**Background**
Data-centre technicians change failed drives from the aisle while the server runs. Our new server needs a hot-swap tray for one 3.5-inch drive (SFF-8301) that also takes a 2.5-inch drive (SFF-8201). We expect to need 200,000 trays a year.

**Goals**
- Release, removal and refitting from the aisle without tools. Changing the drive on a bench may need a screwdriver.
- Release force of 12 N at most, anywhere on the control.
- Connector force of 45 N, overcome with 15 N or less by hand, over at least 3 mm of travel on and off.
- At least 30 mm of finger room behind the opened handle.
- No lasting damage when 30 N is pushed on the handle of a jammed tray.
- The backplane's two status lights readable separately from 2 m.
- Whatever the small drive needs stays with an empty tray; only screws may be loose.
- Life of 500 swaps.

**Constraints**
- Bay: 106 mm wide, 27.6 mm high, 2 mm side walls, trays at 108 mm pitch. An opening tray must not touch its neighbour.
- The right wall has two slots, 5.7 to 13.5 mm behind its front edge, 4 mm high, centred 7.3 mm above and below mid-height.
- The drive's connector end lies 164.1 mm behind that edge. At most 6 mm may project in front of it.
- LEDs: level with the drive's connector end, 51.5 mm left of centre, 1.8 and 5.2 mm above mid-height.
- Drive: 0.75 kg, 10 W, cooled front to rear with a 12 K air rise. At least 500 mm² of the tray's front open to air.
- The tray is earthed to the bay above and below before the connector mates. Openings for air or light through the tray's radio shielding are 5 mm long at most.
- Plastics to UL 94 V-0, except pieces under 4 g.
- Mass without drive: 250 g. Factory cost: USD 6.

We build server enclosures. We and our regular suppliers cover machining, extrusion, moulding, turret punching, die casting, circuit assembly, press tools, painting, plating, cold heading, spring winding, welding, cables and catalogue fasteners.

# The design

Positions are in millimetres: x to the right of centre, y rearward from the tray's front face, z from mid-height. The bay's walls start at y = 3.5 and the drive ends at y = 167.6.

**What the bay leaves us**

1. **Side room rules the layout.** A 101.6 drive in a 106 bay leaves 2.2 per side for rail, screw heads, light path and play. A 1.5 moulded rail beside a 1.1 light guide would need 2.6. Steel of 0.8 needs 1.9, and it also earths the drive.

2. **Two rails, no floor.** A full tray floor would be simpler to load, but 100 x 150 x 0.8 of steel weighs 94 g. On top of an estimated 200 g, that breaks the 250 g limit. The drive is itself a stiff block, so it is screwed between two rails 102.0 apart. A short steel frame joins them at the front.

3. **Frame from two folded pieces.** The right rail carries the top bridge, the lower pivot ear and a cross web. The left rail carries the bottom bridge. Both are galvanised DX51D, which needs no paint and serves the cost aim. At 200,000 a year each gets a progressive die, with one thickness and 0.8 inside bend radii. A tenon in the web locates the left rail for laser welding, and 0.15 gaps let zinc vapour escape from the lap.

4. **Running fit.** Three lips on the right rail flare outward at 25°. With the stepped left rail they make the tray 105.5 wide, leaving 0.5 of play.

**Forty-five newtons at the connector**

5. **A cam lever.** A plain handle would pass the full 45 N to the hand. The lever pivots at x = 47, y = 8.5. Its thumb pad is about 66 from the pivot and the claws bear on the bay about 6.8 from it, taken at the middle of their overlap with the wall. The hand needs 45 x 6.8 / 66 = 4.6 N, plus 70 / 66 = 1.1 N against the lever spring.

6. **Both directions.** Closing turns two claws out through the right rail into the bay's slots and draws the tray in by about 3.8. Opening turns the lever's heel against the front edge of the bay wall and pushes the tray out by 3.4. At 45° the heel lands flat on the frame, with about 39 of finger room behind the free end.

7. **Zinc for the lever frame.** On a jammed tray, 30 N at the lever's end becomes 30 x 70.4 / 6.8 = 311 N, or 155 N per claw. The claw root is about 2.1 thick and 3.8 deep, 4.4 from the load: 155 x 4.4 / 5.1 = about 135 MPa. PC-ABS yields near 55 MPa, die-cast zinc near 220. Hot-chamber casting also forms claws, knuckles and latch tooth in one piece.

8. **Plastic for the lever face.** The air funnel does not carry the claw load. In zinc it would weigh over five times as much, so it is moulded in PC-ABS V0 and heat-staked to the frame.

9. **Pivot.** A headed C10C steel pin of 2.4 passes both knuckles. Its shoulder spaces the ears and its hollow tail is rolled over. Head and tail stand 0.3 proud.

**Letting go with one finger**

10. **A sliding latch.** The button moves rearward, but the latch must clear the lever sideways. A rocker could turn the motion but needs its own pivot. A 37° wedge on the button needs none: 2.8 of stroke moves the acetal latch 2.8 x tan 37° = 2.1. The overlap is 1.4, so 0.7 remains clear.

11. **Button guidance.** Two 2.5 pins run in sleeves 9.9 long, so an off-centre push does not rely on the button's rim for guidance. The thumb meets a round pad 12 across and 1.7 proud. Two cores from behind lessen sink marks, but beside them the plastic is still 1.5 + 1.7 = 3.2 thick, so the first mouldings must be checked for them. The same stainless coil returns both button and latch, saving a spring type.

12. **Spring opening.** A 0.9 stainless torsion spring gives an estimated 70 N mm shut and 27 N mm open, enough to present the handle.

**Air through, radio noise and light**

13. **Air.** Ten watts at 12 K needs 10 / (1.2 x 1005 x 12) = 0.69 l/s. The lever's three windows open (38 - 3) x 16.8 = 588 mm², so air passes at 1.2 m/s. Behind them, 42 hexagons, 4.3 across flats, open 672 mm². They measure 4.97 across corners, within the 5 limit.

14. **Earthing.** The rigid frame is 26.6 high in a 27.6 bay and cannot be relied on to touch. A 0.15 spring-steel shield puts eight fingers above and eight below, standing 1.0 proud. Their crests at y = 14 enter the bay 10.5 before the tray is home.

15. **Lights.** Lamps on the tray would need a circuit board and a contact. Two clear polycarbonate channels carry the backplane's light instead. The left rail steps outward by 1.1 to house them beside the drive.

16. **Bezel body.** One PC-ABS V0 moulding fills the frame and holds button, latch and light tips. Six heat stakes pass through web and shield, clamping all three without screws.

**The second drive size**

17. **A reversible adapter.** A separate small-drive tray would duplicate the tooling and could not stay with an empty large one. A folded 1 mm steel adapter has outer flanks 101.6 apart and three M3 standoffs at the large drive's screw positions. The small drive screws to its inner wall and directly to the right rail. With no drive fitted, the adapter lies loose and upside down between the rails. Eleven slots pass 758 mm² of air.

**Making it**

- Rails and adapter: progressive dies; relief cuts where folds end.
- Shield: high-speed progressive die; fingers bend across the grain.
- Lever frame: zinc die casting, drafted, with a drilled and reamed pivot bore; tumbled and painted.
- Body, lever face, button, latch and light pipe: injection moulding; draft on deep faces and gates away from optical ends.
- Pin: cold heading and zinc plating.
- Springs: automatic coiling.
- Label: die-cut PET film.
- Bought: three clinch standoffs, and drive screws packed loose.

**Putting it together**

1. Set the left rail on the tenon and weld the frame in a jig.
2. Feed the light pipe through the web from the front, stake it and apply the label.
3. Fit button, latch and their springs into the body; push the body into the frame.
4. Lay the shield on the web and head the six stakes.
5. Stake the lever face to its frame.
6. Place the open lever with its spring, insert the pin and roll its tail.
7. Shut the lever and try it in a gauge bay.
8. Press the standoffs into the adapter and lay it in.

**Against the brief**

- Tool-free swap: met by button and lever.
- Release at 12 N: missed at the button's corners, elsewhere to be tested. Estimated 7 N centred and 10 N when pressed 6 off centre, at the pad's edge, so at least 7 + 3 x 12 / 6 = 13 N at the corners, 12 off. The pad is raised level with the lever's front to keep the thumb off the corners. It is a smaller target, and whether thumbs still reach the corners must be tried. The corners themselves must be cut back to less than 10 off centre, where the same sum gives 12 N.
- Hand force of 15 N: met by calculation, under 6 N each way before the latch's push and finger friction, for which 9 N remain; to be tested.
- Connector travel of 3: met, about 3.8 in and 3.4 out.
- Finger room of 30: met, about 39 behind the plates and 31 behind the latch tooth.
- Jammed tray at 30 N: not shown. With equal claw loads the sum puts yield at the roots near 30 x 220 / 135 = 49 N, and the stress raised at the root radius lowers that. If one claw takes all, its root sees 2 x 135 = 270 MPa, over zinc's 220. The roots must be thickened until one claw can bear the load, then tested.
- Lights at 2 m, and 500 swaps: to be tested. The light pipe ends in line with the LEDs, 1.1 in front of them.
- Small-drive parts kept with the tray: missed as stowed. The adapter lies loose, and nothing holds it once the tray leaves the bay. To stay put it must be turned over and screwed to the rails. Every empty tray must be delivered that way, at the cost of driving three screws. How M3 heads 6 across sit in seats cut 5.4 wide for the large drive's screws has to be worked out.
- Bay fit: met at nominal sizes, 105.5 wide in 106 without claws; pin ends span 27.2 in 27.6. The tolerances of frame and bay have still to be added up.
- Neighbour clearance: met at nominal sizes only; to be tested with real tolerances. The open lever clears the next tray by about 1.0 when centred and 0.5 when both trays lean together. Its corner in front of the heel is cut back by 0.5 for this; uncut, it would leave almost nothing between leaning trays. The cut thins the heel to 2.5 deep and 2 thick, 1.1 from the load. If a jammed tray is pulled with 30 N, the heel bears 6 from the pivot with 30 x 70.4 / 6 = 352 N, or 176 N on each plate: 176 x 1.1 / 2.1 = about 92 MPa, well under zinc's 220. At 107 pitch the lever would foul as soon as the trays lean.
- Connector position: met, at y = 3.5 + 164.1 = 167.6.
- Projection of 6: met, 5.2.
- Airflow area of 500 mm²: met, 588 through the lever's windows. The 12 K air rise also depends on the gaps round the drive in the bay: to be tested.
- Earthing first: met only with the tray at mid-height, with contact 10.5 before home. If the frame sinks to the bay's floor, the gap above it is 27.6 - 26.6 = 1.0, all that the upper fingers stand proud, so they barely touch the roof. They must stand higher, and then be tested with a drive fitted.
- Openings of 5: met for air at 4.97, if the punches keep the flats within 4.33; missed for light. A slit about 1.3 x 7 remains round the light pipe, the price of bringing light past the shield. A tongue on the shield, bent in between the two channels on to the left rail, must halve it to 3.5; it adds a step to the assembly, and as spring steel bends back, its contact with the rail must be checked.
- V-0 plastics: met for body, button and lever face; latch, light pipe and label are under 4 g.
- Mass of 250 g: estimated 200 g, to be weighed.
- Cost of USD 6: not costed. Galvanised strip, staking, a shared coil and no electronics serve it, but pieces, labour and tooling must be priced before release.

One further weakness: without a drive or adapter, the long rails flex sideways easily. That is the price of saving the floor's weight, and it stays open: the adapter, once screwed in, ties the left rail front and rear but the right one only near its front, so the right rail's rear end must be stiffened or held.

**To do next**

All four hold up the tray's release; apart from the raised pad, none of these changes is in the model that follows yet.

1. Cut back the button's corners and try its pad with thumbs.
2. Add the shield's tongue and check its contact.
3. Settle the adapter's screws and drive them at step 8.
4. Raise the shield's fingers, thicken the claw roots and steady the right rail's rear end.

design.py (build123d, millimetres) builds the pieces and their assembly, and ends with product, the parts list, where each made piece names the folder of its shop programs. Its other words: bodies: what moves as one, the first standing still; joins: how the copies of a body hold; joints: a tree, each at 0 in the pose drawn; after: joints that move first; holds_by: the pair that keeps a setting, or hand, or load; loose: taken away before the rest moves; flexible: thin and springy; stops: copies that meet at the end of a range; followers: pushed along until they touch; springs: their two ends; order: each copy with the way it comes from, and how far; show: about six seconds of the product at work; set: formed after fitting; part_of: the larger machine; yearly: how many are made in a year; spec: the ratings, loads, sizes and flows of such a product; turn: leaves its place by turning; tools: tool points with their payload. Part 1 of 2:

FILE: design.py
"""3.5-inch hot-swap drive tray with a 2.5-inch adapter.

y runs from the bezel to the backplane. The tray's pieces are built about its middle plane, z = 0.
"""
from math import cos, radians, sin, tan

from build123d import *


# Drives: SFF-8301 (3.5 inch, 6-32) and SFF-8201 (2.5 inch, M3), connector end flush with the tray's rear
REAR, DRIVE_Z = 167.6, -12.8  # a drive 26.1 high ends level with the top bridge
BIG_W, BIG_HOLE_H, BIG_HOLES = 101.6, 6.35, [REAR - 28.5 - 101.6, REAR - 28.5]
SMALL_W, SMALL_HOLE_H, SMALL_HOLE_D = 69.85, 3, 3.2
SMALL_HOLES = [REAR - 90.6, REAR - 14]
# Seats (hole, mouth, angle) for the undercut flat heads that are packed with the tray: 6-32 x 3/16 (ASME B18.6.3) and M3 x 4 with a head of 6 x 1
BIG_SEAT, SMALL_SEAT = (4.6, 5.4, 82), (3.8, 4.7, 90)

# The server maker's bay is 106 wide, and the tray runs in it with 0.5 of play. Its walls are 2 thick and end 3.5 behind the bezel's face:
# the lever's heel bears on that edge, unplugs the drive and stays clear of the next tray

# Steel frame: each rail carries one bridge; with the perforated web they close to a channel from wall to wall
SHEET, BEND_R = 0.8, 0.8
INNER = BIG_W / 2 + 0.2
OUTER, WALL_X = INNER + SHEET, INNER + SHEET / 2
HALF = 13.3
BRIDGE_Z, BEND_Z = HALF - SHEET / 2, HALF - SHEET - BEND_R
BOX_FRONT, BOX_REAR, RAIL_START, RAIL_TOP = 8.5, 18.2, 20.3, 6.5
BRIDGE_Y = BOX_FRONT + 0.2  # the bezel seats on the web, just clear of this edge
WEB_X, WEB_Y, WING_Z = (-45, 48.6), BOX_REAR - SHEET, 10.8
TENON_Z, TENON_W, PIPE_GATE = -6.5, 3, (-49.4, 0.2, 7)
SEAM_X, LAP_X, WELD_GAP = 43, WEB_X[0] - 0.4, 0.15  # the gap lets the zinc's vapour out of the lap
JIG_WINDOW, JIG_SIZE, JIG_HOLE, JIG_D = (-48.2, 13), (3.6, 2.2), (-47.5, 13), 1.8
SLIT, SLIT_SIZE = (-32.6, 13.5), (4, 1)
LIPS, LIP_Z, RELIEF, RIGHT_BOTTOM = [(28, 72), (82, 148.5), (158.5, REAR)], -11.1, 1, -13
LIP_ANGLE, LIP_LEG = 25, 2  # a square lip would be too short to fold
PAD_Y, PAD_SIZE, PAD_H = 14, (5, 6), 0.3
LEFT_BOTTOM, JOGGLE_Z, JOGGLE_ANGLE = -10.3, -1.5, 35
GUSSET_Y, GUSSET_Z = 25, 9.6

# EMI shield
FOIL, PROUD = 0.15, 1
MID = HALF + PROUD
FINGER_X, FINGER_PITCH, FINGER_COUNT = -39.1, 10.9, 8
FINGERS = [FINGER_X + FINGER_PITCH * i for i in range(FINGER_COUNT)]
FINGER_W, NOTCH_W, NOTCH_Y = 5, 5.8, 11
CREST_Y, CREST_R, ROOT_R, RISE, FALL, TIP_Y = 14, 2, 0.6, 16, 42, 11.5
LEG_Z, SHIELD_HALF = BEND_Z - 2 * SHEET - 0.05, INNER - 0.15
VENT_FLATS, VENT_PITCH, VENT_X, VENT_COUNT = 4.3, 5.2, 11, 11  # hexagons, under 5 across their corners

# Light pipe, two channels
PIPE_T, PIPE_W, PIPE_Z, PIPE_END = 1.1, 2.2, (5.2, 1.8), 166.5
LIGHT_X, LIGHT_Z, LIGHT_Y = -47.6, PIPE_Z[0], 0.3
PIPE_SWERVE = (5.5, LIGHT_X), (BOX_REAR, -INNER - PIPE_T / 2)  # y and x
PIPE_DROP = (2.5, -LIGHT_Z), (BOX_REAR, PIPE_Z[1])  # y and z of the lower channel
PEG_D, PEG_L, PEG_SEAT, PEGS, PEG_Z = 1.5, 1.3, (1.7, 2.6, 90), (25, 83, 148), sum(PIPE_Z) / 2
TIE_L = 1.7  # too short for guided light to cross to the other channel
LABEL, LABEL_R, LABEL_AT = (13, 11.5, 0.1), 0.5, (101, -3)

# Bezel body
BEZEL, PLUG, DUCT = 13, HALF - SHEET - 0.15, 10.3
HEAD_X = (-24.5, -19.8)  # the housing's slanted flank, at the front and at the frame
PANEL_X, PANEL_HALF = (-50.3, -44.2), 10.5
WELL_X, WELL_HALF, WELL_Y = -41, 9.6, 7
POSTS, POST_W = (-43, -21.2, 41), 1.6
CHANNEL, DUCT_Y, CHAMBER_Y = 2.7, WEB_Y - 1.3, 2.8
STAKE_D, STAKE_HOLE, STAKE_HEAD = 1.5, 1.75, (2.8, 0.5)
STAKES = [(x, side * z) for side in (1, -1) for x, z in ((FINGERS[0], CHANNEL + POST_W / 2 + 0.1), (POSTS[1], 7), (POSTS[2], 7))]

# Button, and the latch that the wedge in its middle drives
BUTTON_X, BUTTON_HALF, BUTTON_T, THUMB_PAD, RING = (-40.6, -24.4), 9.3, 1.5, 12, (6.2, 4.2)
BUTTON_MID = sum(BUTTON_X) / 2
STROKE, LEG_X, LEG_W, BARB = 2.8, BUTTON_MID - 5, 3.8, 0.7
GUIDE_D, GUIDE_PLAY, GUIDE_Z, GUIDE_Y, SLEEVE = 2.5, 0.25, 6, (BUTTON_T + STROKE, 14.2), 5
WEDGE_ANGLE, WEDGE_X, WEDGE_Y = 37, (BUTTON_MID - 0.8, BUTTON_MID + 4), (9, 11.4)
COIL_D, COIL_WIRE, COIL_TURNS, COIL_FREE, COIL_FITTED = 4, 0.35, 5, 7.7, 5.9  # one spring for button and latch
COIL_PEG, COIL_SEAT, SEAT_X = COIL_D - 2 * COIL_WIRE - 0.5, COIL_D + 0.4, POSTS[0] + 0.3
LATCH_X, LATCH_Y, LATCH_HALF, LATCH_TRAVEL = (SEAT_X + COIL_FITTED, -20.4), (BOX_FRONT + 0.1, WEB_Y - 0.2), 2.5, 2.4
NOSE_X, CATCH_Y, OVERLAP, CATCH_PLAY, TIP_R = -17.4, 11.5, 1.4, 0.1, 0.2
COIL_Y = sum(LATCH_Y) / 2

# Lever
PIVOT_X, PIVOT_Y, SWING = 47, 8.5, 45
EAR_X, EAR_Y, BORE, PIN_D, PIN_HEAD = 43.3, 5.6, 2.5, 2.4, (4.3, 0.3)
PIN_SEAT, TAIL_D, TAIL_BORE, PIN_TAIL = (BORE, 3.3, 90), 1.9, 1.2, (3.1, 0.3)
LEVER_X, LEVER_FRONT, LEVER_REAR, LEVER_PART = (-23.4, 51.4), -1.7, 8, 0.6
CORNER_X, CORNER_Y, HEEL_Y, PLATE_IN = 48.4, 1.3, 2, 11  # the corner is cut at 45 degrees, so that the open lever stays clear of the next tray
MARKS, MARK_Y, MARK_D, MARK_DEPTH = (-16.4, 40.3), 3.3, 4.7, 0.2
CLAW_X, CLAW_Y, CLAW_Z, CLAW_WINDOW = 54.6, 9.2, (6.2, 8.4), (8.9, 18)  # 1.6 into the bay's wall; they draw the tray in by 4
CLAW_BACK, CLAW_R = 12, 0.8
HUB_R, HUB_Z, BAR_Y, TOOTH_HALF = 2.4, (5.1, HALF - SHEET - 0.1), 3, 3.5
STEM_X, NECK_X = (NOSE_X + 0.9, NOSE_X + 3.1), (PIVOT_X - 4, PIVOT_X - 0.7)
STUDS, STUD_D, STUD_HEAD = [(-17.8, -7), (-17.8, 7), (40.8, 0)], 2, (3.4, 0.6)
MOUTH_X, MOUTH, THROAT, THROAT_Y = 10.6, (47.6, 17.6), (38, 16.8), 7.6
DIVIDER_PITCH, DIVIDER_Y, FIELD_HALF, FIELD_Y, THUMB_X = 13, 4, 9.6, -1.1, -14.8
WIRE, WIND_R, WIND_TURNS, WIND_PITCH, LEG_ANGLE, LEVER_LEG, PRELOAD = 0.9, 2.1, 8, 1.05, 75, 10.5, 70
WIND = 360 * WIND_TURNS + LEG_ANGLE
WIND_HALF = WIND / 360 * WIND_PITCH / 2
WALL_LEG = (INNER - PIVOT_X - (WIND_R + WIRE / 2) * sin(radians(LEG_ANGLE))) / cos(radians(LEG_ANGLE))

# Adapter, plate down; turned over, its standoffs and holes meet the screw holes of the rails
PLATE, PLATE_R, ADAPTER_H, ADAPTER_SHIFT = 1, 1, 24, -1.5
FLANK = BIG_W / 2
FLAT_X, DRIVE_WALL_X = FLANK - PLATE - PLATE_R, SMALL_W - FLANK
FLANGE_Y, SIDE_Y, BAND_Y, WALL_Y, PLATE_END = 26.5, 30, 63, (66, 157.5), 146.5
TAB_X, TAB_Y, CUTOUT_Y, DRIVER_NOTCH = (23.2, 46.6), 107.5, (104.5, 134), (17, 10)
BOSS_D, BOSS_Z = 4.2, ADAPTER_H - BIG_HOLE_H
BOSSES = [(-1, BIG_HOLES[0]), (1, BIG_HOLES[0]), (1, BIG_HOLES[1])]
AIR_SLOT, AIR_PITCH, AIR_COUNT, AIR_AT = (4.5, 15.5), 6.5, 11, (-12, 12)


def across(y):
    """The plane at depth y, with the tray's x and z as its axes; its normal points to the front."""
    return Plane.XZ.offset(-y)


def outline(*corners):
    """A face from corners (u, v) or (u, v, radius)."""
    points, ends = [Vector(c[:2]) for c in corners], []
    with BuildSketch() as sketch:
        with BuildLine():
            for i, (point, corner) in enumerate(zip(points, corners)):
                back, on = (points[i - 1] - point).normalized(), (points[(i + 1) % len(points)] - point).normalized()
                reach = sum(corner[2:]) / tan(radians(back.get_angle(on)) / 2)
                ends.append((point + back * reach, point + on * reach))
                if reach:
                    TangentArc(ends[-1], tangent=-back)
            for i, (end, _) in enumerate(ends):
                Line(ends[i - 1][1], end)
        make_face()
    face = sketch.face()
    return face if face.normal_at().Z > 0 else -face


def folded(plane, length, points, thickness=SHEET, radii=(BEND_R,) * 4):
    """Sheet bent along the middle line through points, with these inside radii."""
    line = [Vector(p) for p in points]
    lefts = [Vector(0, 0, 1).cross(b - a).normalized() for a, b in zip(line, line[1:])]
    skins = {1: [], -1: []}
    for point, before, after, radius in zip(line, lefts[:1] + lefts, lefts + lefts[-1:], (0, *radii[:len(line) - 2], 0)):
        for side, skin in skins.items():
            corner = point + (before + after) * (side * thickness / 2 / (1 + before.dot(after)))
            skin.append((corner.X, corner.Y, radius + thickness * (side * before.cross(after).Z < -1e-6)))
    with BuildPart() as sheet:
        with BuildSketch(plane):
            add(outline(*skins[1], *reversed(skins[-1])))
        extrude(amount=length)
    return sheet.part


def block(xs, zs, y0, y1, draft=0.6):
    """A block of this size at y0 that tapers toward y1."""
    with BuildPart() as part:
        with BuildSketch(across(y0)):
            with Locations((sum(xs) / 2, sum(zs) / 2)):
                Rectangle(abs(xs[1] - xs[0]), abs(zs[1] - zs[0]))
        extrude(amount=y0 - y1, taper=draft)
    return part.part


def both(shape):
    """A shape and its twin under the middle plane."""
    return [shape, shape.mirror(Plane.XY)]


def around(middle, size):
    return middle - size / 2, middle + size / 2


def stud(d, grip, head, staked):
    """A peg along +y from the origin: headed behind the grip, or as long as it is before."""
    with BuildPart() as part:
        with BuildSketch(across(0)):
            Circle(d / 2)
        extrude(amount=-grip - (0 if staked else head[1] * (head[0] / d) ** 2))
        if staked:
            with BuildSketch(across(grip)):
                Circle(head[0] / 2)
            extrude(amount=-head[1])
    return part.part


def finger_notches():
    """Room for the fingers in a bridge, open to the rear."""
    with BuildSketch() as sketch:
        for x in FINGERS:
            x0, x1 = around(x, NOTCH_W)
            add(outline((x0, NOTCH_Y, 0.4), (x1, NOTCH_Y, 0.4), (x1, BOX_REAR + 1), (x0, BOX_REAR + 1)))
    return sketch.sketch


def vents():
    """A honeycomb of four rows, alike in the body's rear wall, the web and the shield; it passes more air than the lever's windows."""
    with BuildSketch() as sketch:
        for row in range(4):
            with Locations((VENT_X, (row - 1.5) * VENT_PITCH * cos(radians(30)))):
                with GridLocations(VENT_PITCH, 0, VENT_COUNT - row % 2, 1):
                    RegularPolygon(VENT_FLATS / 2, 6, major_radius=False, rotation=30)
    return sketch.sketch


def web_holes(radius):
    """Air holes, stake holes and the fingers' slots, through the web and the shield."""
    with BuildSketch() as sketch:
        add(vents())
        with Locations(STAKES):
            Circle(STAKE_HOLE / 2)
        for x0, x1 in (around(x, NOTCH_W) for x in FINGERS):
            for side in (1, -1):
                add(outline((x0, side * LEG_Z, radius), (x1, side * LEG_Z, radius), (x1, side * MID), (x0, side * MID)))
    return sketch.sketch


def make_right_rail():
    fold_y, web_mid = WEB_Y - BEND_R, WEB_Y + SHEET / 2
    (gate_x, gate_bottom, gate_top), tenon = PIPE_GATE, around(TENON_Z, TENON_W)
    lip_z = LIP_Z + 1.3
    lip_tip = Vector(WALL_X, LIP_Z) + Vector(0, -LIP_LEG).rotate(Axis.Z, LIP_ANGLE)
    with BuildPart() as rail:
        # Top bridge, side wall and the lower ear for the pivot
        add(folded(across(BOX_REAR), BOX_REAR - EAR_Y, [(-OUTER, BRIDGE_Z), (WALL_X, BRIDGE_Z), (WALL_X, -BRIDGE_Z), (SEAM_X, -BRIDGE_Z)]))
        with BuildSketch():
            add(outline((-OUTER, BRIDGE_Y), (EAR_X, BRIDGE_Y, 0.8), (EAR_X + BRIDGE_Y - EAR_Y, EAR_Y, 1.5), (OUTER, EAR_Y), (OUTER, BOX_REAR),
                        (WEB_X[1] + RELIEF, BOX_REAR), (WEB_X[1] + RELIEF, fold_y, 0.4), (WEB_X[0] - RELIEF, fold_y, 0.4), (WEB_X[0] - RELIEF, BOX_REAR, 0.4),
                        (-OUTER, BOX_REAR, 1)))
            add(finger_notches(), mode=Mode.SUBTRACT)
            with Locations(JIG_WINDOW):
                RectangleRounded(*JIG_SIZE, 0.4, mode=Mode.SUBTRACT)
            with Locations(SLIT):
                RectangleRounded(*SLIT_SIZE, 0.4, mode=Mode.SUBTRACT)
            with Locations((PIVOT_X, PIVOT_Y)):
                Circle(TAIL_D / 2 + 0.05, mode=Mode.SUBTRACT)
        extrude(amount=HALF, both=True, mode=Mode.INTERSECT)
        with Locations((PIVOT_X, PIVOT_Y, HALF)):
            CounterSinkHole(PIN_SEAT[0] / 2, PIN_SEAT[1] / 2, SHEET, PIN_SEAT[2])
        # Web, folded down from the bridge's teeth; it carries the push on the lever across to the rails
        add(folded(Plane.YZ.offset(WEB_X[0]), WEB_X[1] - WEB_X[0], [(fold_y - 0.5, BRIDGE_Z), (web_mid, BRIDGE_Z), (web_mid, SHEET - HALF)]))
        # Its wings close the channel to both side walls; the left one has a gate for the light pipe and a tenon that sets the left rail
        with BuildSketch(across(BOX_REAR)):
            add(outline((0, SHEET - HALF), (WEB_X[1], SHEET - HALF), (WEB_X[1], -WING_Z, 0.4), (INNER - WELD_GAP, -WING_Z, 0.4), (INNER - WELD_GAP, WING_Z, 0.4),
                        (-INNER - PIPE_T, WING_Z, 0.8), (-INNER - PIPE_T, gate_top, 0.4), (gate_x, gate_top, 0.4), (gate_x, gate_bottom, 0.4), (-INNER, gate_bottom, 0.4),
                        (-INNER, tenon[1]), (-OUTER, tenon[1], 0.4), (-OUTER, tenon[0], 0.4), (-INNER, tenon[0]), (-INNER, SHEET - HALF, 1.2)))
        extrude(amount=SHEET)
        with BuildSketch(across(BOX_REAR)):
            add(web_holes(0.4))
        extrude(amount=BOX_REAR - fold_y + 0.5, mode=Mode.SUBTRACT)
        # Rail with its forked tip; the bottom edge is relieved beside each guide lip
        shoulder = BEND_Z - 0.5
        bottom = [(fold_y, -BEND_Z), (BOX_REAR, -BEND_Z), (BOX_REAR, -shoulder, 0.4), (BOX_REAR + RELIEF, -shoulder, 0.4), (BOX_REAR + RELIEF, RIGHT_BOTTOM, 0.4)]
        for y0, y1 in LIPS:
            bottom += [(y0 - RELIEF, RIGHT_BOTTOM, 0.4), (y0 - RELIEF, lip_z, 0.4)]
            bottom += [(y1 + RELIEF, lip_z, 0.4), (y1 + RELIEF, RIGHT_BOTTOM, 0.4)] if y1 < REAR else [(REAR, lip_z)]
        with BuildSketch(Plane.YZ.offset(INNER)):
            add(outline(*bottom, (REAR, -8.7, 1), (164, -6.5, 1), (164, 0, 1), (REAR, 1, 1), (REAR, 4.5, 1), (150, RAIL_TOP, 5),
                        (RAIL_START, RAIL_TOP, 2), (RAIL_START, shoulder, 1), (BOX_REAR, shoulder, 0.4), (BOX_REAR, BEND_Z), (fold_y, BEND_Z)))
        extrude(amount=SHEET)
        for y0, y1 in LIPS:
            add(folded(across(y1), y1 - y0, [(WALL_X, lip_z), (WALL_X, LIP_Z), lip_tip]))
        # Windows for the claws, and the pad between them
        with BuildSketch(Plane.YZ.offset(INNER)):
            with Locations([(sum(CLAW_WINDOW) / 2, side * sum(CLAW_Z) / 2) for side in (1, -1)]):
                RectangleRounded(CLAW_WINDOW[1] - CLAW_WINDOW[0], CLAW_Z[1] - CLAW_Z[0] + 0.8, 0.4)
        extrude(amount=SHEET, mode=Mode.SUBTRACT)
        for x, mode in ((OUTER, Mode.ADD), (INNER, Mode.SUBTRACT)):
            with BuildSketch(Plane.YZ.offset(x)):
                with Locations((PAD_Y, 0)):
                    RectangleRounded(PAD_SIZE[0] + 2 * PAD_H, PAD_SIZE[1] + 2 * PAD_H, 1 + PAD_H)
            extrude(amount=PAD_H, taper=45, mode=mode)
        # Side holes of SFF-8301 and SFF-8201
        for ys, height, (hole, mouth, angle) in ((BIG_HOLES, BIG_HOLE_H, BIG_SEAT), (SMALL_HOLES, SMALL_HOLE_H, SMALL_SEAT)):
            with Locations([Plane.YZ.offset(OUTER) * Pos(y, DRIVE_Z + height) for y in ys]):
                CounterSinkHole(hole / 2, mouth / 2, SHEET, angle)
    return rail.part


def make_left_rail():
    joggle_x, lap_z = -WALL_X - PIPE_T, BRIDGE_Z - SHEET - WELD_GAP
    joggle = [(joggle_x, JOGGLE_Z + PIPE_T / tan(radians(JOGGLE_ANGLE))), (-WALL_X, JOGGLE_Z)]
    with BuildPart() as rail:
        # Side wall with the bottom bridge, whose end is welded to the pivot's lower ear, and the tab that is welded under the top bridge
        add(folded(across(BOX_REAR), BOX_REAR - BRIDGE_Y, [(LAP_X, lap_z), (joggle_x, lap_z), *joggle, (-WALL_X, -BRIDGE_Z), (SEAM_X - WELD_GAP, -BRIDGE_Z)]))
        # Rail: the joggle that takes the light pipe runs unbroken into the side wall, and stiffens the root
        add(folded(across(REAR), REAR - BOX_REAR, [(joggle_x, HALF), *joggle, (-WALL_X, -HALF)]))
        with BuildSketch(Plane.YZ):
            add(outline((0, -MID), (BOX_REAR, -MID), (BOX_REAR, LEFT_BOTTOM, 1), (140, LEFT_BOTTOM, 5), (152, LEFT_BOTTOM - 2, 2), (155, LEFT_BOTTOM, 2),
                        (165, LEFT_BOTTOM, 2), (165, -6.5, 2), (162.5, -3, 1), (162.5, 1.2, 0.4), (PIPE_END, 1.2, 1), (PIPE_END, RAIL_TOP - 0.5, 2),
                        (149.5, RAIL_TOP + 1, 1), (148, RAIL_TOP, 1), (GUSSET_Y, RAIL_TOP, 5), (BOX_REAR, GUSSET_Z, 1), (BOX_REAR, MID), (0, MID)))
            with Locations((WEB_Y + SHEET / 2, TENON_Z)):
                RectangleRounded(SHEET + 0.2, TENON_W + 0.8, 0.3, mode=Mode.SUBTRACT)
        extrude(amount=OUTER + PIPE_T, both=True, mode=Mode.INTERSECT)
        extrude(finger_notches(), amount=-HALF, mode=Mode.SUBTRACT)
        with BuildSketch():
            with Locations(JIG_HOLE):
                Circle(JIG_D / 2)
        extrude(amount=HALF, mode=Mode.SUBTRACT)
        # Side holes of SFF-8301, and holes for the light pipe's pegs
        for x, ys, z, (hole, mouth, angle) in ((OUTER, BIG_HOLES, DRIVE_Z + BIG_HOLE_H, BIG_SEAT), (OUTER + PIPE_T, PEGS, PEG_Z, PEG_SEAT)):
            with Locations([Plane.ZY.offset(x) * Pos(z, y) for y in ys]):
                CounterSinkHole(hole / 2, mouth / 2, SHEET, angle)
    return rail.part

def make_shield():
    y, turn = BOX_REAR + FOIL / 2, radians(RISE + FALL)
    r = CREST_R + FOIL / 2
    apex = MID - FOIL / 2 - r + r * cos(radians(FALL - RISE) / 2) / cos(turn / 2)
    arch = [(y, LEG_Z), (y, apex - (y - CREST_Y) * tan(radians(RISE))), (CREST_Y, apex), (TIP_Y, apex - (CREST_Y - TIP_Y) * tan(radians(FALL)))]
    finger = folded(Plane.YZ.offset(-FINGER_W / 2), FINGER_W, arch, FOIL, (ROOT_R, CREST_R))
    with BuildPart() as shield:
        # Back: staked flat on the steel web, through which the fingers earth the drive
        with BuildSketch(across(BOX_REAR)):
            RectangleRounded(2 * SHIELD_HALF, 2 * BEND_Z, 0.5)
            add(web_holes(0), mode=Mode.SUBTRACT)
        extrude(amount=-FOIL)
        with Locations([(x, 0) for x in FINGERS]):
            add(both(finger))
    return shield.part


def duct():
    return block((HEAD_X[1], POSTS[2] - POST_W / 2 + 0.4), around(0, 2 * DUCT + 0.9), BOX_FRONT, DUCT_Y, 3)


def knuckle_room():
    return block((NECK_X[0] - 0.2, PIVOT_X + HUB_R + 0.3), around(0, 2 * MID), BOX_FRONT, PIVOT_Y + HUB_R + 0.4, 3)

def pipe_chamber():
    """The room round the light pipe, with a funnel that leads each tip into its window."""
    funnels = [block(around(LIGHT_X, PIPE_T + 2.6), around(z, PIPE_W + 2.6), CHAMBER_Y, 1, 32) for z in (LIGHT_Z, -LIGHT_Z)]
    return block((-INNER + 0.6, POSTS[0] - POST_W / 2), (-DUCT, DUCT), WEB_Y, CHAMBER_Y) + funnels


def guides(d):
    """Two rods from the button's back to the end of their sleeves; pins and bores have the same draft, so the play is even."""
    with BuildPart() as rods:
        with BuildSketch(across(BUTTON_T)):
            with Locations((BUTTON_MID, GUIDE_Z), (BUTTON_MID, -GUIDE_Z)):
                Circle(d / 2)
        extrude(amount=BUTTON_T - GUIDE_Y[1], taper=0.6)
    return rods.part


def make_body(staked=True):
    (_, left1), (middle0, _), (_, right1) = (around(x, POST_W) for x in POSTS)
    pocket = CHANNEL + POST_W + 0.1, DUCT + 0.3  # for the button's barbs
    with BuildPart() as body:
        # Button housing, with its status panel
        with BuildSketch():
            add(outline((-OUTER, 0), (HEAD_X[0], 0), (HEAD_X[1], BOX_FRONT), (-OUTER, BOX_FRONT)))
        extrude(amount=BEZEL, both=True)
        add(block((-OUTER, 0), (-BEZEL, BEZEL), BOX_FRONT, 0, 1), mode=Mode.INTERSECT)
        fillet(body.edges().filter_by(lambda e: e.center().Y < BOX_FRONT - 1), 0.5)
        add(block(PANEL_X, (-PANEL_HALF, PANEL_HALF), 0, LIGHT_Y, 10), mode=Mode.SUBTRACT)
        # Plug that fills the steel channel: two decks and three posts
        add(block(around(0, 2 * INNER - 0.6), (-PLUG, PLUG), BOX_FRONT, WEB_Y))
        chamfer(body.edges().filter_by(Axis.X).group_by(Axis.Y)[-1], 0.6)
        for side in (1, -1):
            with BuildSketch(across(BOX_FRONT)):
                with Locations((side * OUTER, PLUG), (side * OUTER, -PLUG)):
                    Rectangle(2.4, 2.4, rotation=45)
            extrude(amount=BOX_FRONT - BOX_REAR, mode=Mode.SUBTRACT)
        add(block((PIVOT_X + HUB_R + 0.3, INNER - 0.3), around(0, 2 * DUCT + 2.6), BOX_FRONT, EAR_Y + 0.2))
        for xs, zs in [((-OUTER, -INNER + 1), (-DUCT, DUCT)), ((right1, OUTER), (-DUCT, DUCT)),
                       ((left1, middle0), pocket), ((left1, middle0), [-z for z in pocket]),
                       ((left1, HEAD_X[1] + 0.8), around(0, 2 * CHANNEL + 0.1)), ((-OUTER, FINGERS[0]), (PLUG - SHEET - WELD_GAP - 0.1, MID))]:
            add(block(xs, zs, WEB_Y, BOX_FRONT), mode=Mode.SUBTRACT)
        for x in FINGERS:
            add(both(block(around(x, NOTCH_W), (LEG_Z, MID), WEB_Y, NOTCH_Y)), mode=Mode.SUBTRACT)
        add(block((SEAT_X, LATCH_X[0]), around(0, COIL_SEAT), WEB_Y, COIL_Y - COIL_SEAT / 2), mode=Mode.SUBTRACT)
        add([duct(), pipe_chamber(), knuckle_room()], mode=Mode.SUBTRACT)
        with BuildSketch(across(DUCT_Y)):
            add(vents())
        extrude(amount=DUCT_Y - WEB_Y, mode=Mode.SUBTRACT)
        for z in (LIGHT_Z, -LIGHT_Z):
            add(block(around(LIGHT_X, PIPE_T + 0.4), around(z, PIPE_W + 0.4), 0, 2), mode=Mode.SUBTRACT)
        # Well for the button, open to the right, with slots for its wedge and legs
        well = block((WELL_X, 0), (-WELL_HALF, WELL_HALF), 0, BOX_FRONT)
        add(split(well, across(WELL_Y), mode=Mode.PRIVATE), mode=Mode.SUBTRACT)
        add(block((WEDGE_X[0] - 0.3, WEDGE_X[1] + 0.3), (-1.2, 1.2), WELL_Y, BOX_FRONT), mode=Mode.SUBTRACT)
        for leg in both(block(around(LEG_X, LEG_W + 0.6), (WELL_HALF - 2.4, MID), WELL_Y, BOX_FRONT)):
            add(leg & well, mode=Mode.SUBTRACT)
        # Two long sleeves that guide the button and end its stroke, and the peg for its spring
        for ys in ((WELL_Y, GUIDE_Y[0]), (BOX_FRONT, GUIDE_Y[1])):
            add(both(block(around(BUTTON_MID, SLEEVE), around(GUIDE_Z, SLEEVE), *ys)))
        add(guides(GUIDE_D + GUIDE_PLAY), mode=Mode.SUBTRACT)
        with BuildSketch(across(WELL_Y)):
            with Locations((LEG_X, 0)):
                Circle(COIL_PEG / 2)
        extrude(amount=COIL_FITTED - STROKE - 0.4, taper=3)
        # Heat stakes through the web and the shield
        with Locations([(x, WEB_Y, z) for x, z in STAKES]):
            add(stud(STAKE_D, SHEET + FOIL, STAKE_HEAD, staked))
    return body.part


def ramp(y):
    """The point at depth y where the button's wedge lies on the latch."""
    return WEDGE_X[0] + (y - WEDGE_Y[0]) * tan(radians(WEDGE_ANGLE)), y


def make_button():
    with BuildPart() as button:
        add(block(BUTTON_X, (-BUTTON_HALF, BUTTON_HALF), BUTTON_T, 0))
        chamfer(button.faces().sort_by(Axis.Y)[0].edges(), 0.4)
        # Thumb pad, level with the lever's front and cored from behind
        rim = BUTTON_MID + THUMB_PAD / 2
        with BuildSketch():
            add(outline((BUTTON_MID, 0), (rim, 0), (rim - 0.1, LEVER_FRONT + 0.4), (rim - 0.5, LEVER_FRONT), (BUTTON_MID, LEVER_FRONT)))
        revolve(axis=Axis((BUTTON_MID, 0, 0), (0, 1, 0)))
        add(both(block(around(BUTTON_MID, 5), (1.3, 4.1), BUTTON_T, LEVER_FRONT + BUTTON_T)), mode=Mode.SUBTRACT)
        with BuildSketch(across(LEVER_FRONT)):
            with Locations((BUTTON_MID, 0)):
                Circle(RING[0] / 2)
                Circle(RING[1] / 2, mode=Mode.SUBTRACT)
        extrude(amount=-0.3, mode=Mode.SUBTRACT)
        # Two guide pins, the spring's seat, a skirt on the open side, two barbed legs and the wedge
        add(guides(GUIDE_D))
        chamfer(button.edges().group_by(Axis.Y)[-1], 0.4)
        with BuildSketch(across(WELL_Y - COIL_FITTED)):
            with Locations((LEG_X, 0)):
                Circle(COIL_SEAT / 2)
        extrude(amount=-BUTTON_T, mode=Mode.SUBTRACT)
        add(block((BUTTON_X[1] - 1.1, BUTTON_X[1]), (-BUTTON_HALF, BUTTON_HALF), BUTTON_T, WELL_Y - STROKE - 0.5))
        with BuildSketch(Plane.YZ.offset(LEG_X)):
            back, tip = BUTTON_HALF + 0.1, BOX_FRONT + 2
            add(outline((BUTTON_T, BUTTON_HALF), (BOX_FRONT, back), (BOX_FRONT, back + BARB), (BOX_FRONT + 0.4, back + BARB), (tip, back - 0.2),
                        (tip, back - 1), (BUTTON_T, back - 1.2)))
            mirror(about=Plane.XZ)
        legs = extrude(amount=LEG_W, both=True, mode=Mode.PRIVATE)
        add(legs & block(around(LEG_X, LEG_W), (-MID, MID), BUTTON_T, tip, 3))
        with BuildSketch():
            add(outline((WEDGE_X[0] - 0.1, BUTTON_T), (WEDGE_X[1], BUTTON_T), (WEDGE_X[1] - 0.1, WEDGE_Y[1], 0.5), (*ramp(WEDGE_Y[1]), 0.5), ramp(WEDGE_Y[0])))
        wedge = extrude(amount=1, both=True, mode=Mode.PRIVATE)
        add(wedge & block(BUTTON_X, (-0.7, 0.7), BUTTON_T, BOX_REAR))
    return button.part


def make_latch():
    (x0, x1), (y0, y1), bar, neck, tail = LATCH_X, LATCH_Y, 2.6, 1.9, (DUCT_Y - 1.4, DUCT_Y - 0.2)
    with BuildPart() as latch:
        # Ramp, round-tipped nose, and a tail that hooks under the body's rear wall until the web shuts the latch in
        with BuildSketch():
            add(outline((x0, y0, 0.5), ramp(y0), ramp(y1 - bar), (x1 - neck, y1 - bar, 0.5), (x1 - neck, y0, 0.5), (x1 + 0.5, y0),
                        (NOSE_X, CATCH_Y - 0.3, TIP_R), (NOSE_X, CATCH_Y, TIP_R), (x1, CATCH_Y, 0.3),
                        (x1, tail[0], 0.3), (x1 + 2.2, tail[0], 0.3), (x1 + 2.2, tail[1], 0.3), (x1, tail[1], 0.3), (x1, y1, 0.5), (x0, y1, 0.5)))
            with Locations((x0 + 3.2, y1 - 3.2)):
                Circle(1.6, mode=Mode.SUBTRACT)
        extrude(amount=LATCH_HALF, both=True)
        # Peg that guides the spring and ends the travel
        with BuildSketch(Plane.YZ.offset(x0)):
            with Locations((COIL_Y, 0)):
                Circle(COIL_PEG / 2)
        extrude(amount=LATCH_TRAVEL - COIL_FITTED)
    return latch.part


def make_latch_spring():
    """The room that the coil takes as fitted"""
    with BuildPart() as spring:
        with BuildSketch():
            Circle(COIL_D / 2)
            Circle(COIL_D / 2 - COIL_WIRE, mode=Mode.SUBTRACT)
        extrude(amount=COIL_FITTED)
    return spring.part


def heel(y):
    """The point at depth y on the lever's slanted edge, which lands flat on the frame's front edge at full swing."""
    corner = Vector(OUTER - PIVOT_X, EAR_Y - PIVOT_Y).rotate(Axis.Z, -SWING) + Vector(PIVOT_X, PIVOT_Y)
    return corner.X - (y - corner.Y) / tan(radians(SWING)), y


def make_lever(bored=True):
    (x0, x1), stem, neck, catch = LEVER_X, STEM_X, NECK_X, CATCH_Y + CATCH_PLAY
    with BuildPart() as lever:
        # Top and bottom plates
        with BuildSketch():
            add(outline((x0, LEVER_PART), (x0 + 0.4, LEVER_FRONT, 0.8), (CORNER_X, LEVER_FRONT, 1), (x1, CORNER_Y), (x1 - 0.05, HEEL_Y, 0.5),
                        (*heel(2.8), 0.5), heel(5), (heel(LEVER_REAR)[0] - 0.8, LEVER_REAR, 1), (HEAD_X[1] + 0.4, LEVER_REAR, 1)))
        extrude(amount=BEZEL, both=True)
        with BuildSketch(Plane.YZ):
            add(outline((LEVER_FRONT, PLATE_IN), (LEVER_PART, PLATE_IN), (LEVER_REAR, PLATE_IN + 0.2), (LEVER_REAR, BEZEL - 0.1), (LEVER_PART, BEZEL),
                        (LEVER_FRONT + 0.7, BEZEL), (LEVER_FRONT, BEZEL - 0.6)))
            mirror(about=Plane.XZ)
        extrude(amount=x1, both=True, mode=Mode.INTERSECT)
        with BuildSketch(Plane.XY.offset(BEZEL - MARK_DEPTH)):
            with Locations([(x, MARK_Y) for x in MARKS]):
                Circle(MARK_D / 2)
        extrude(amount=1, mode=Mode.SUBTRACT)
        # Two bars behind the face; the left one carries the latch tooth, the right one the spring's rib
        for xs in ((-20.8, stem[1]), (36, neck[1])):
            add(block(xs, around(0, 2 * PLATE_IN + 1), LEVER_PART, BAR_Y, 2))
        add(block((x0, stem[0]), around(0, 2 * TOOTH_HALF + 1.6), BAR_Y, LEVER_PART, 0), mode=Mode.SUBTRACT)
        fillet(lever.edges().filter_by(Axis.X).filter_by(lambda e: abs(e.center().Y - BAR_Y) < 0.01 and abs(e.center().Z) > DUCT), 0.5)
        add(block((36, 38), around(0, 2 * WIND_HALF + 3), LEVER_PART, PIVOT_Y - WIND_R - WIRE / 2, 2))
        with BuildSketch():
            add(outline((stem[0], LEVER_PART), (stem[1], LEVER_PART), (stem[1] - 0.3, CATCH_Y + 3, 0.5), (stem[0] - 0.3, CATCH_Y + 3),
                        (NOSE_X - OVERLAP, catch + 0.3, TIP_R), (NOSE_X - OVERLAP, catch, TIP_R), (stem[0] - 0.65, catch)))
        tooth = extrude(amount=TOOTH_HALF, both=True, mode=Mode.PRIVATE)
        add(tooth & block((x0, 0), (-TOOTH_HALF, TOOTH_HALF), LEVER_PART, BOX_REAR, 1))
        # Knuckles, close under the ears so that the pin is loaded in shear; each has a claw for the bay's wall
        with BuildSketch() as knuckle:
            add(outline((neck[0], LEVER_PART), (neck[1], LEVER_PART), (neck[1] + 0.5, PIVOT_Y), (PIVOT_X - HUB_R + 0.5, PIVOT_Y + 1.5), (neck[0] + 0.2, LEVER_REAR)))
            with Locations((PIVOT_X, PIVOT_Y)):
                Circle(HUB_R)
        arm = extrude(knuckle.sketch, amount=BEZEL, mode=Mode.PRIVATE)
        add(both(arm & block((0, CLAW_X), HUB_Z, LEVER_PART, BOX_REAR, 1)))
        # The claw keeps its depth up to the hub, and its loaded face runs into the hub with a radius
        claw = extrude(outline((PIVOT_X, CLAW_Y - 0.2), (CLAW_X, CLAW_Y, 0.3), (CLAW_X - 0.2, CLAW_Y + 2.4, 1), (OUTER, CLAW_Y + 4.4, 2),
                               (PIVOT_X - 0.5, CLAW_BACK, 2), (PIVOT_X - 1.5, PIVOT_Y + 1.5)), amount=BEZEL, mode=Mode.PRIVATE)
        add(both(claw & block((0, 2 * CLAW_X), CLAW_Z, CLAW_Y - 0.2, BOX_REAR, 1)))
        fillet(lever.edges().filter_by(Axis.Z).sort_by_distance((PIVOT_X + HUB_R, CLAW_Y, 0))[:2], CLAW_R)
        if bored:
            with Locations((PIVOT_X, PIVOT_Y)):
                Cylinder(BORE / 2, 2 * BEZEL, mode=Mode.SUBTRACT)
        with BuildSketch(across(LEVER_PART)):
            with Locations(STUDS):
                Circle(STUD_D / 2 + 0.1)
        extrude(amount=LEVER_PART - BAR_Y, mode=Mode.SUBTRACT)
    return lever.part


def funnel(wall=0, start=FIELD_Y):
    """The lever's air way from start to its throat, grown by wall."""
    with BuildPart() as way:
        for y in (start, THROAT_Y):
            share = (y - FIELD_Y) / (THROAT_Y - FIELD_Y)
            w, h = (a + (b - a) * share for a, b in zip(MOUTH, THROAT))
            with BuildSketch(across(y)):
                with Locations((MOUTH_X, 0)):
                    Rectangle(w + 2.4 * wall, h + 2 * wall)
        loft()
    return way.part


def make_lever_face(staked=True):
    x0, x1, front, half = LEVER_X[0] + 0.3, LEVER_X[1] - 0.2, LEVER_FRONT + 0.3, PLATE_IN - 0.1
    badge_x, badge = STUDS[2][0], 5.1
    with BuildPart() as face:
        with BuildSketch():
            add(outline((x0, LEVER_PART), (x0 + 0.05, front, 0.5), (CORNER_X, front, 1), (x1, CORNER_Y - 0.2), (x1, HEEL_Y - 0.4), (CORNER_X - 0.6, HEEL_Y),
                        (CORNER_X - 0.8, LEVER_PART)))
        extrude(amount=half, both=True)
        add(block((x0 - 1, x1), (-FIELD_HALF, FIELD_HALF), LEVER_FRONT, FIELD_Y, 10), mode=Mode.SUBTRACT)
        # Thumb pad, and the recess for the capacity sticker with its dimple
        with BuildSketch(across(FIELD_Y)):
            add(outline((x0 - 1, 0.5 - FIELD_HALF), (THUMB_X, 0.5 - FIELD_HALF, 1), (THUMB_X, FIELD_HALF - 0.5, 1), (x0 - 1, FIELD_HALF - 0.5)))
            add(outline((badge_x - badge, badge, 0.5), (badge_x - badge, 1.5 - badge), (badge_x - badge + 1.5, -badge), (badge_x + badge, -badge, 0.5), (badge_x + badge, badge, 0.5)))
        extrude(amount=-0.25, mode=Mode.SUBTRACT)
        with BuildSketch(across(FIELD_Y)):
            with Locations(STUDS[2]):
                Circle(0.9)
        extrude(amount=-0.65, mode=Mode.SUBTRACT)
        # Three air windows
        add(funnel(1.3, LEVER_PART))
        add(funnel(), mode=Mode.SUBTRACT)
        for x in around(MOUTH_X, DIVIDER_PITCH):
            add(block(around(x, 1.5), around(0, MOUTH[1] + 0.6), THROAT_Y, DIVIDER_Y, 1))
        # Heat stakes through the lever's bars
        with Locations([(x, LEVER_PART, z) for x, z in STUDS]):
            add(stud(STUD_D, BAR_Y - LEVER_PART, STUD_HEAD, staked))
    return face.part


def spring_tips():
    """The tips of the lever spring's legs, on the side wall and on the lever, about the pivot."""
    return Vector(WIND_R, WALL_LEG, WIND_HALF).rotate(Axis.Z, LEG_ANGLE - 90), Vector(-LEVER_LEG, -WIND_R, -WIND_HALF)


def make_lever_spring():
    wall, lever = spring_tips()
    with BuildPart() as spring:
        with BuildLine() as wire:
            coil = Helix(WIND_PITCH, 2 * WIND_HALF, WIND_R, mode=Mode.PRIVATE).moved(Pos(0, 0, -WIND_HALF) * Rot(0, 0, -90))
            add([coil.edge().trim(n / WIND_TURNS, (n + 1) / WIND_TURNS) for n in range(WIND_TURNS)])
            Line(lever, coil @ 0)
            Line(coil @ 1, wall)
        with BuildSketch(Plane(lever, z_dir=(1, 0, 0))):
            Circle(WIRE / 2)
        sweep(path=wire.wire(), is_frenet=True)
    return spring.part


def pin_section(staked=True):
    """Radius and height of the pin's corners. Its shoulder spaces the ears, and its hollow tail rolls over without swelling the shank."""
    (head_d, head_h), (rim_d, rim_h), r, seat, tail, bore = PIN_HEAD, PIN_TAIL, PIN_D / 2, PIN_SEAT[1] / 2, TAIL_D / 2, TAIL_BORE / 2
    end = -HALF - rim_h * (1 if staked else (rim_d**2 - TAIL_BORE**2) / (TAIL_D**2 - TAIL_BORE**2))
    rim = [(tail, -HALF), (rim_d / 2, -HALF), (rim_d / 2, end)] if staked else [(tail, end + 0.15), (tail - 0.15, end)]
    return [(0, HALF + head_h), (head_d / 2 - 0.2, HALF + head_h), (head_d / 2, HALF + 0.1), (head_d / 2, HALF), (seat, HALF), (r, HALF + r - seat),
            (r, SHEET - HALF), (tail, SHEET - HALF), *rim, (bore, end), (bore, -HALF), (0, SHEET / 2 - HALF)]


def make_pin(staked=True):
    with BuildPart() as pin:
        with BuildSketch(Plane.XZ):
            add(outline(*pin_section(staked)))
        revolve(axis=Axis.Z)
    return pin.part


def swerve(start, end, first, last):
    """A line that runs along u from first to last, and swerves in two arcs between start and end."""
    middle = (Vector(start) + Vector(end)) / 2
    with BuildLine() as line:
        Line((first, start[1]), start)
        arc = TangentArc(start, middle, tangent=(1, 0))
        TangentArc(middle, end, tangent=arc % 1)
        Line(end, (last, end[1]))
    return line.line


def make_light_pipe(staked=True):
    up, (hole, mouth, _) = (Align.CENTER, Align.CENTER, Align.MIN), PEG_SEAT
    sink = (mouth - hole) / 2
    with BuildPart() as pipe:
        with BuildSketch(Plane.YZ):
            with Locations((LIGHT_Y, PIPE_Z[0])):
                Rectangle(PIPE_END - LIGHT_Y, PIPE_W, align=(Align.MIN, Align.CENTER))
            trace(swerve(*PIPE_DROP, LIGHT_Y, PIPE_END), PIPE_W)
            with Locations([(y, PEG_Z) for y in (*PEGS, PIPE_END - 8)]):
                Rectangle(TIE_L, PIPE_Z[0] - PIPE_Z[1])
        extrude(amount=-OUTER - PIPE_T)
        with BuildSketch(Plane.YX):
            trace(swerve(*PIPE_SWERVE, LIGHT_Y, PIPE_END), PIPE_T)
        extrude(amount=HALF, both=True, mode=Mode.INTERSECT)
        # Pegs, heat-staked flush into the rail's countersinks
        with Locations([Plane.ZY.offset(INNER + PIPE_T) * Pos(PEG_Z, y) for y in PEGS]):
            Cylinder(PEG_D / 2, SHEET if staked else PEG_L, align=up)
            if staked:
                with Locations((0, 0, SHEET - sink)):
                    Cone(hole / 2, mouth / 2, sink, align=up)
    return pipe.part


def make_label():
    """It has adhesive only below the joggle, so that it draws no light from the pipe."""
    with BuildPart() as label:
        with BuildSketch():
            RectangleRounded(*LABEL[:2], LABEL_R)
        extrude(amount=LABEL[2])
    return label.part

def make_adapter():
    side_x, floor, top = FLANK - PLATE / 2, PLATE / 2, ADAPTER_H
    wall_x, leg_x = DRIVE_WALL_X + PLATE / 2, DRIVE_WALL_X + PLATE + PLATE_R + 1.5
    sheet = dict(thickness=PLATE, radii=(PLATE_R, PLATE_R))
    with BuildPart() as adapter:
        # L-shaped plate with the ear and the outer wall, which stand like the flanks of an SFF-8301 drive
        add(folded(across(PLATE_END), PLATE_END - FLANGE_Y, [(-side_x, top), (-side_x, floor), (side_x, floor), (side_x, top)], **sheet))
        with BuildSketch():
            start = FLANGE_Y + PLATE + PLATE_R
            add(outline((-FLAT_X, start), (FLAT_X, start), (FLAT_X, SIDE_Y), (FLANK, SIDE_Y), (FLANK, PLATE_END), (leg_x, PLATE_END), (leg_x, BAND_Y, 1.5),
                        (-FLANK, BAND_Y), (-FLANK, SIDE_Y), (-FLAT_X, SIDE_Y)))
        extrude(amount=top, mode=Mode.INTERSECT)
        with BuildSketch(Plane.YZ.offset(FLANK)):
            with Locations((SMALL_HOLES[0], top)):
                RectangleRounded(DRIVER_NOTCH[0], 2 * DRIVER_NOTCH[1], 4)
        extrude(amount=-PLATE, mode=Mode.SUBTRACT)
        fillet(adapter.edges().filter_by(Axis.X).group_by(Axis.Z)[-1], 1)
        # Inner wall, with the side holes of SFF-8201
        wall = folded(across(WALL_Y[1]), WALL_Y[1] - WALL_Y[0], [(wall_x, top), (wall_x, floor), (leg_x, floor)], **sheet)
        with BuildSketch(Plane.YZ):
            add(outline((WALL_Y[0], 0), (PLATE_END, 0), (PLATE_END, 9.5, 2), (WALL_Y[1], 12, 2), (WALL_Y[1], top, 1.5), (WALL_Y[0], top, 1.5)))
            with Locations([(y, top - SMALL_HOLE_H) for y in SMALL_HOLES]):
                Circle(SMALL_HOLE_D / 2, mode=Mode.SUBTRACT)
        add(wall & extrude(amount=FLANK, mode=Mode.PRIVATE))
        # Cross tab, raised out of the plate, and front flange
        with BuildSketch():
            add(outline((0, CUTOUT_Y[0]), (TAB_X[1] + PLATE, CUTOUT_Y[0], 0.4), (TAB_X[1] + PLATE, CUTOUT_Y[1], 1), (0, CUTOUT_Y[1])))
        extrude(amount=PLATE + PLATE_R + 0.5, mode=Mode.SUBTRACT)
        for (x0, x1), y, root in ((TAB_X, TAB_Y + floor, CUTOUT_Y[0]), ((-FLAT_X, FLAT_X), FLANGE_Y + floor, SIDE_Y)):
            flange = folded(Plane.YZ.offset(x0), x1 - x0, [(root, floor), (y, floor), (y, top)], **sheet)
            add(flange.fillet(3, flange.edges().filter_by(Axis.Y).group_by(Axis.Z)[-1]))
        with BuildSketch(across(FLANGE_Y)):
            with Locations(AIR_AT):
                with GridLocations(AIR_PITCH, 0, AIR_COUNT, 1):
                    RectangleRounded(*AIR_SLOT, 1)
        extrude(amount=-PLATE, mode=Mode.SUBTRACT)
        with Locations([Pos(side * side_x, y, BOSS_Z) * Rot(0, 90, 0) for side, y in BOSSES]):
            Cylinder(BOSS_D / 2, PLATE, mode=Mode.SUBTRACT)
    return adapter.part


def make_standoff():
    """Self-clinching, M3; its hexagon head, which is pressed flush into the wall, is left off"""
    with BuildPart() as standoff:
        with BuildSketch():
            Circle(BOSS_D / 2)
            Circle(3 / 2, mode=Mode.SUBTRACT)
        extrude(amount=4)
    return standoff.part


TRAY = Pos(0, 0, MID)
PIVOT = Vector(PIVOT_X, PIVOT_Y, MID)

if __name__ == "__main__":
    standoff, coil = make_standoff(), make_latch_spring()
    assembly = Compound(children=[
        TRAY * make_right_rail(),  # Right rail-1
        TRAY * make_left_rail(),  # Left rail-1
        TRAY * make_body(),  # Bezel body-1
        TRAY * make_shield(),  # EMI shield-1
        TRAY * make_light_pipe(),  # Light pipe-1
        TRAY * Location(Plane.YZ.offset(-INNER)) * Pos(*LABEL_AT) * make_label(),  # Label-1
        TRAY * make_button(),  # Button-1
        TRAY * make_latch(),  # Latch-1
        Location((SEAT_X, COIL_Y, MID), (0, 90, 0)) * coil,  # Latch spring-1
        Location((LEG_X, WELL_Y, MID), (90, 0, 0)) * coil,  # Button spring-1
        TRAY * make_lever(),  # Lever frame-1
        TRAY * make_lever_face(),  # Lever face-1
        Location(PIVOT) * make_lever_spring(),  # Lever spring-1
        Location(PIVOT) * make_pin(),  # Pivot pin-1
        Location((0, ADAPTER_SHIFT, 0)) * make_adapter(),  # Adapter-1
        *[Location((side * FLANK, y + ADAPTER_SHIFT, BOSS_Z), (0, -90 * side, 0)) * standoff for side, y in BOSSES],  # Standoff
    ])

STEEL = {"material": "galvanised steel DX51D", "finish": "zinc steel"}
BLACK = {"material": "PC-ABS V0", "finish": "#2b2b33 plastic"}
product = {
    "name": "3.5-inch hot-swap drive tray with 2.5-inch adapter",
    "yearly": 200000,
    "part_of": "server",
    "pieces": {
        "Right rail": {"folder": "right_rail", **STEEL},
        "Left rail": {"folder": "left_rail", **STEEL},
        "Bezel body": {"folder": "bezel_body", **BLACK, "set": True},
        "EMI shield": {"folder": "emi_shield", "material": "stainless spring steel 301", "finish": "stainless steel", "flexible": True},
        "Light pipe": {"folder": "light_pipe", "material": "PC", "finish": "clear", "set": True},
        "Label": {"folder": "label", "material": "PET", "finish": "white plastic"},
        "Button": {"folder": "button", **BLACK},
        "Latch": {"folder": "latch", "material": "acetal (POM)", "finish": "black plastic"},
        "Latch spring": {"folder": "latch_spring", "material": "stainless spring steel 301", "finish": "stainless steel"},
        "Button spring": {"folder": "latch_spring", "material": "stainless spring steel 301", "finish": "stainless steel"},
        "Lever frame": {"folder": "lever_frame", "material": "zinc", "finish": "#b4b2b6 paint"},
        "Lever face": {"folder": "lever_face", **BLACK, "set": True},
        "Lever spring": {"folder": "lever_spring", "material": "stainless spring steel 301", "finish": "stainless steel", "flexible": True},
        "Pivot pin": {"folder": "pivot_pin", "material": "cold-heading steel C10C", "finish": "zinc steel", "set": True},
        "Adapter": {"folder": "adapter", **STEEL},
        "Standoff": {"bought": "STANDOFF M3x4"},
    },
    "bodies": {
        "frame": ["Right rail-1"],
        "lever": ["Lever frame-1", "Lever face-1"],
        "button": ["Button-1"],
        "latch": ["Latch-1"],
        "adapter": ["Adapter-1", "Standoff-1", "Standoff-2", "Standoff-3"],
    },
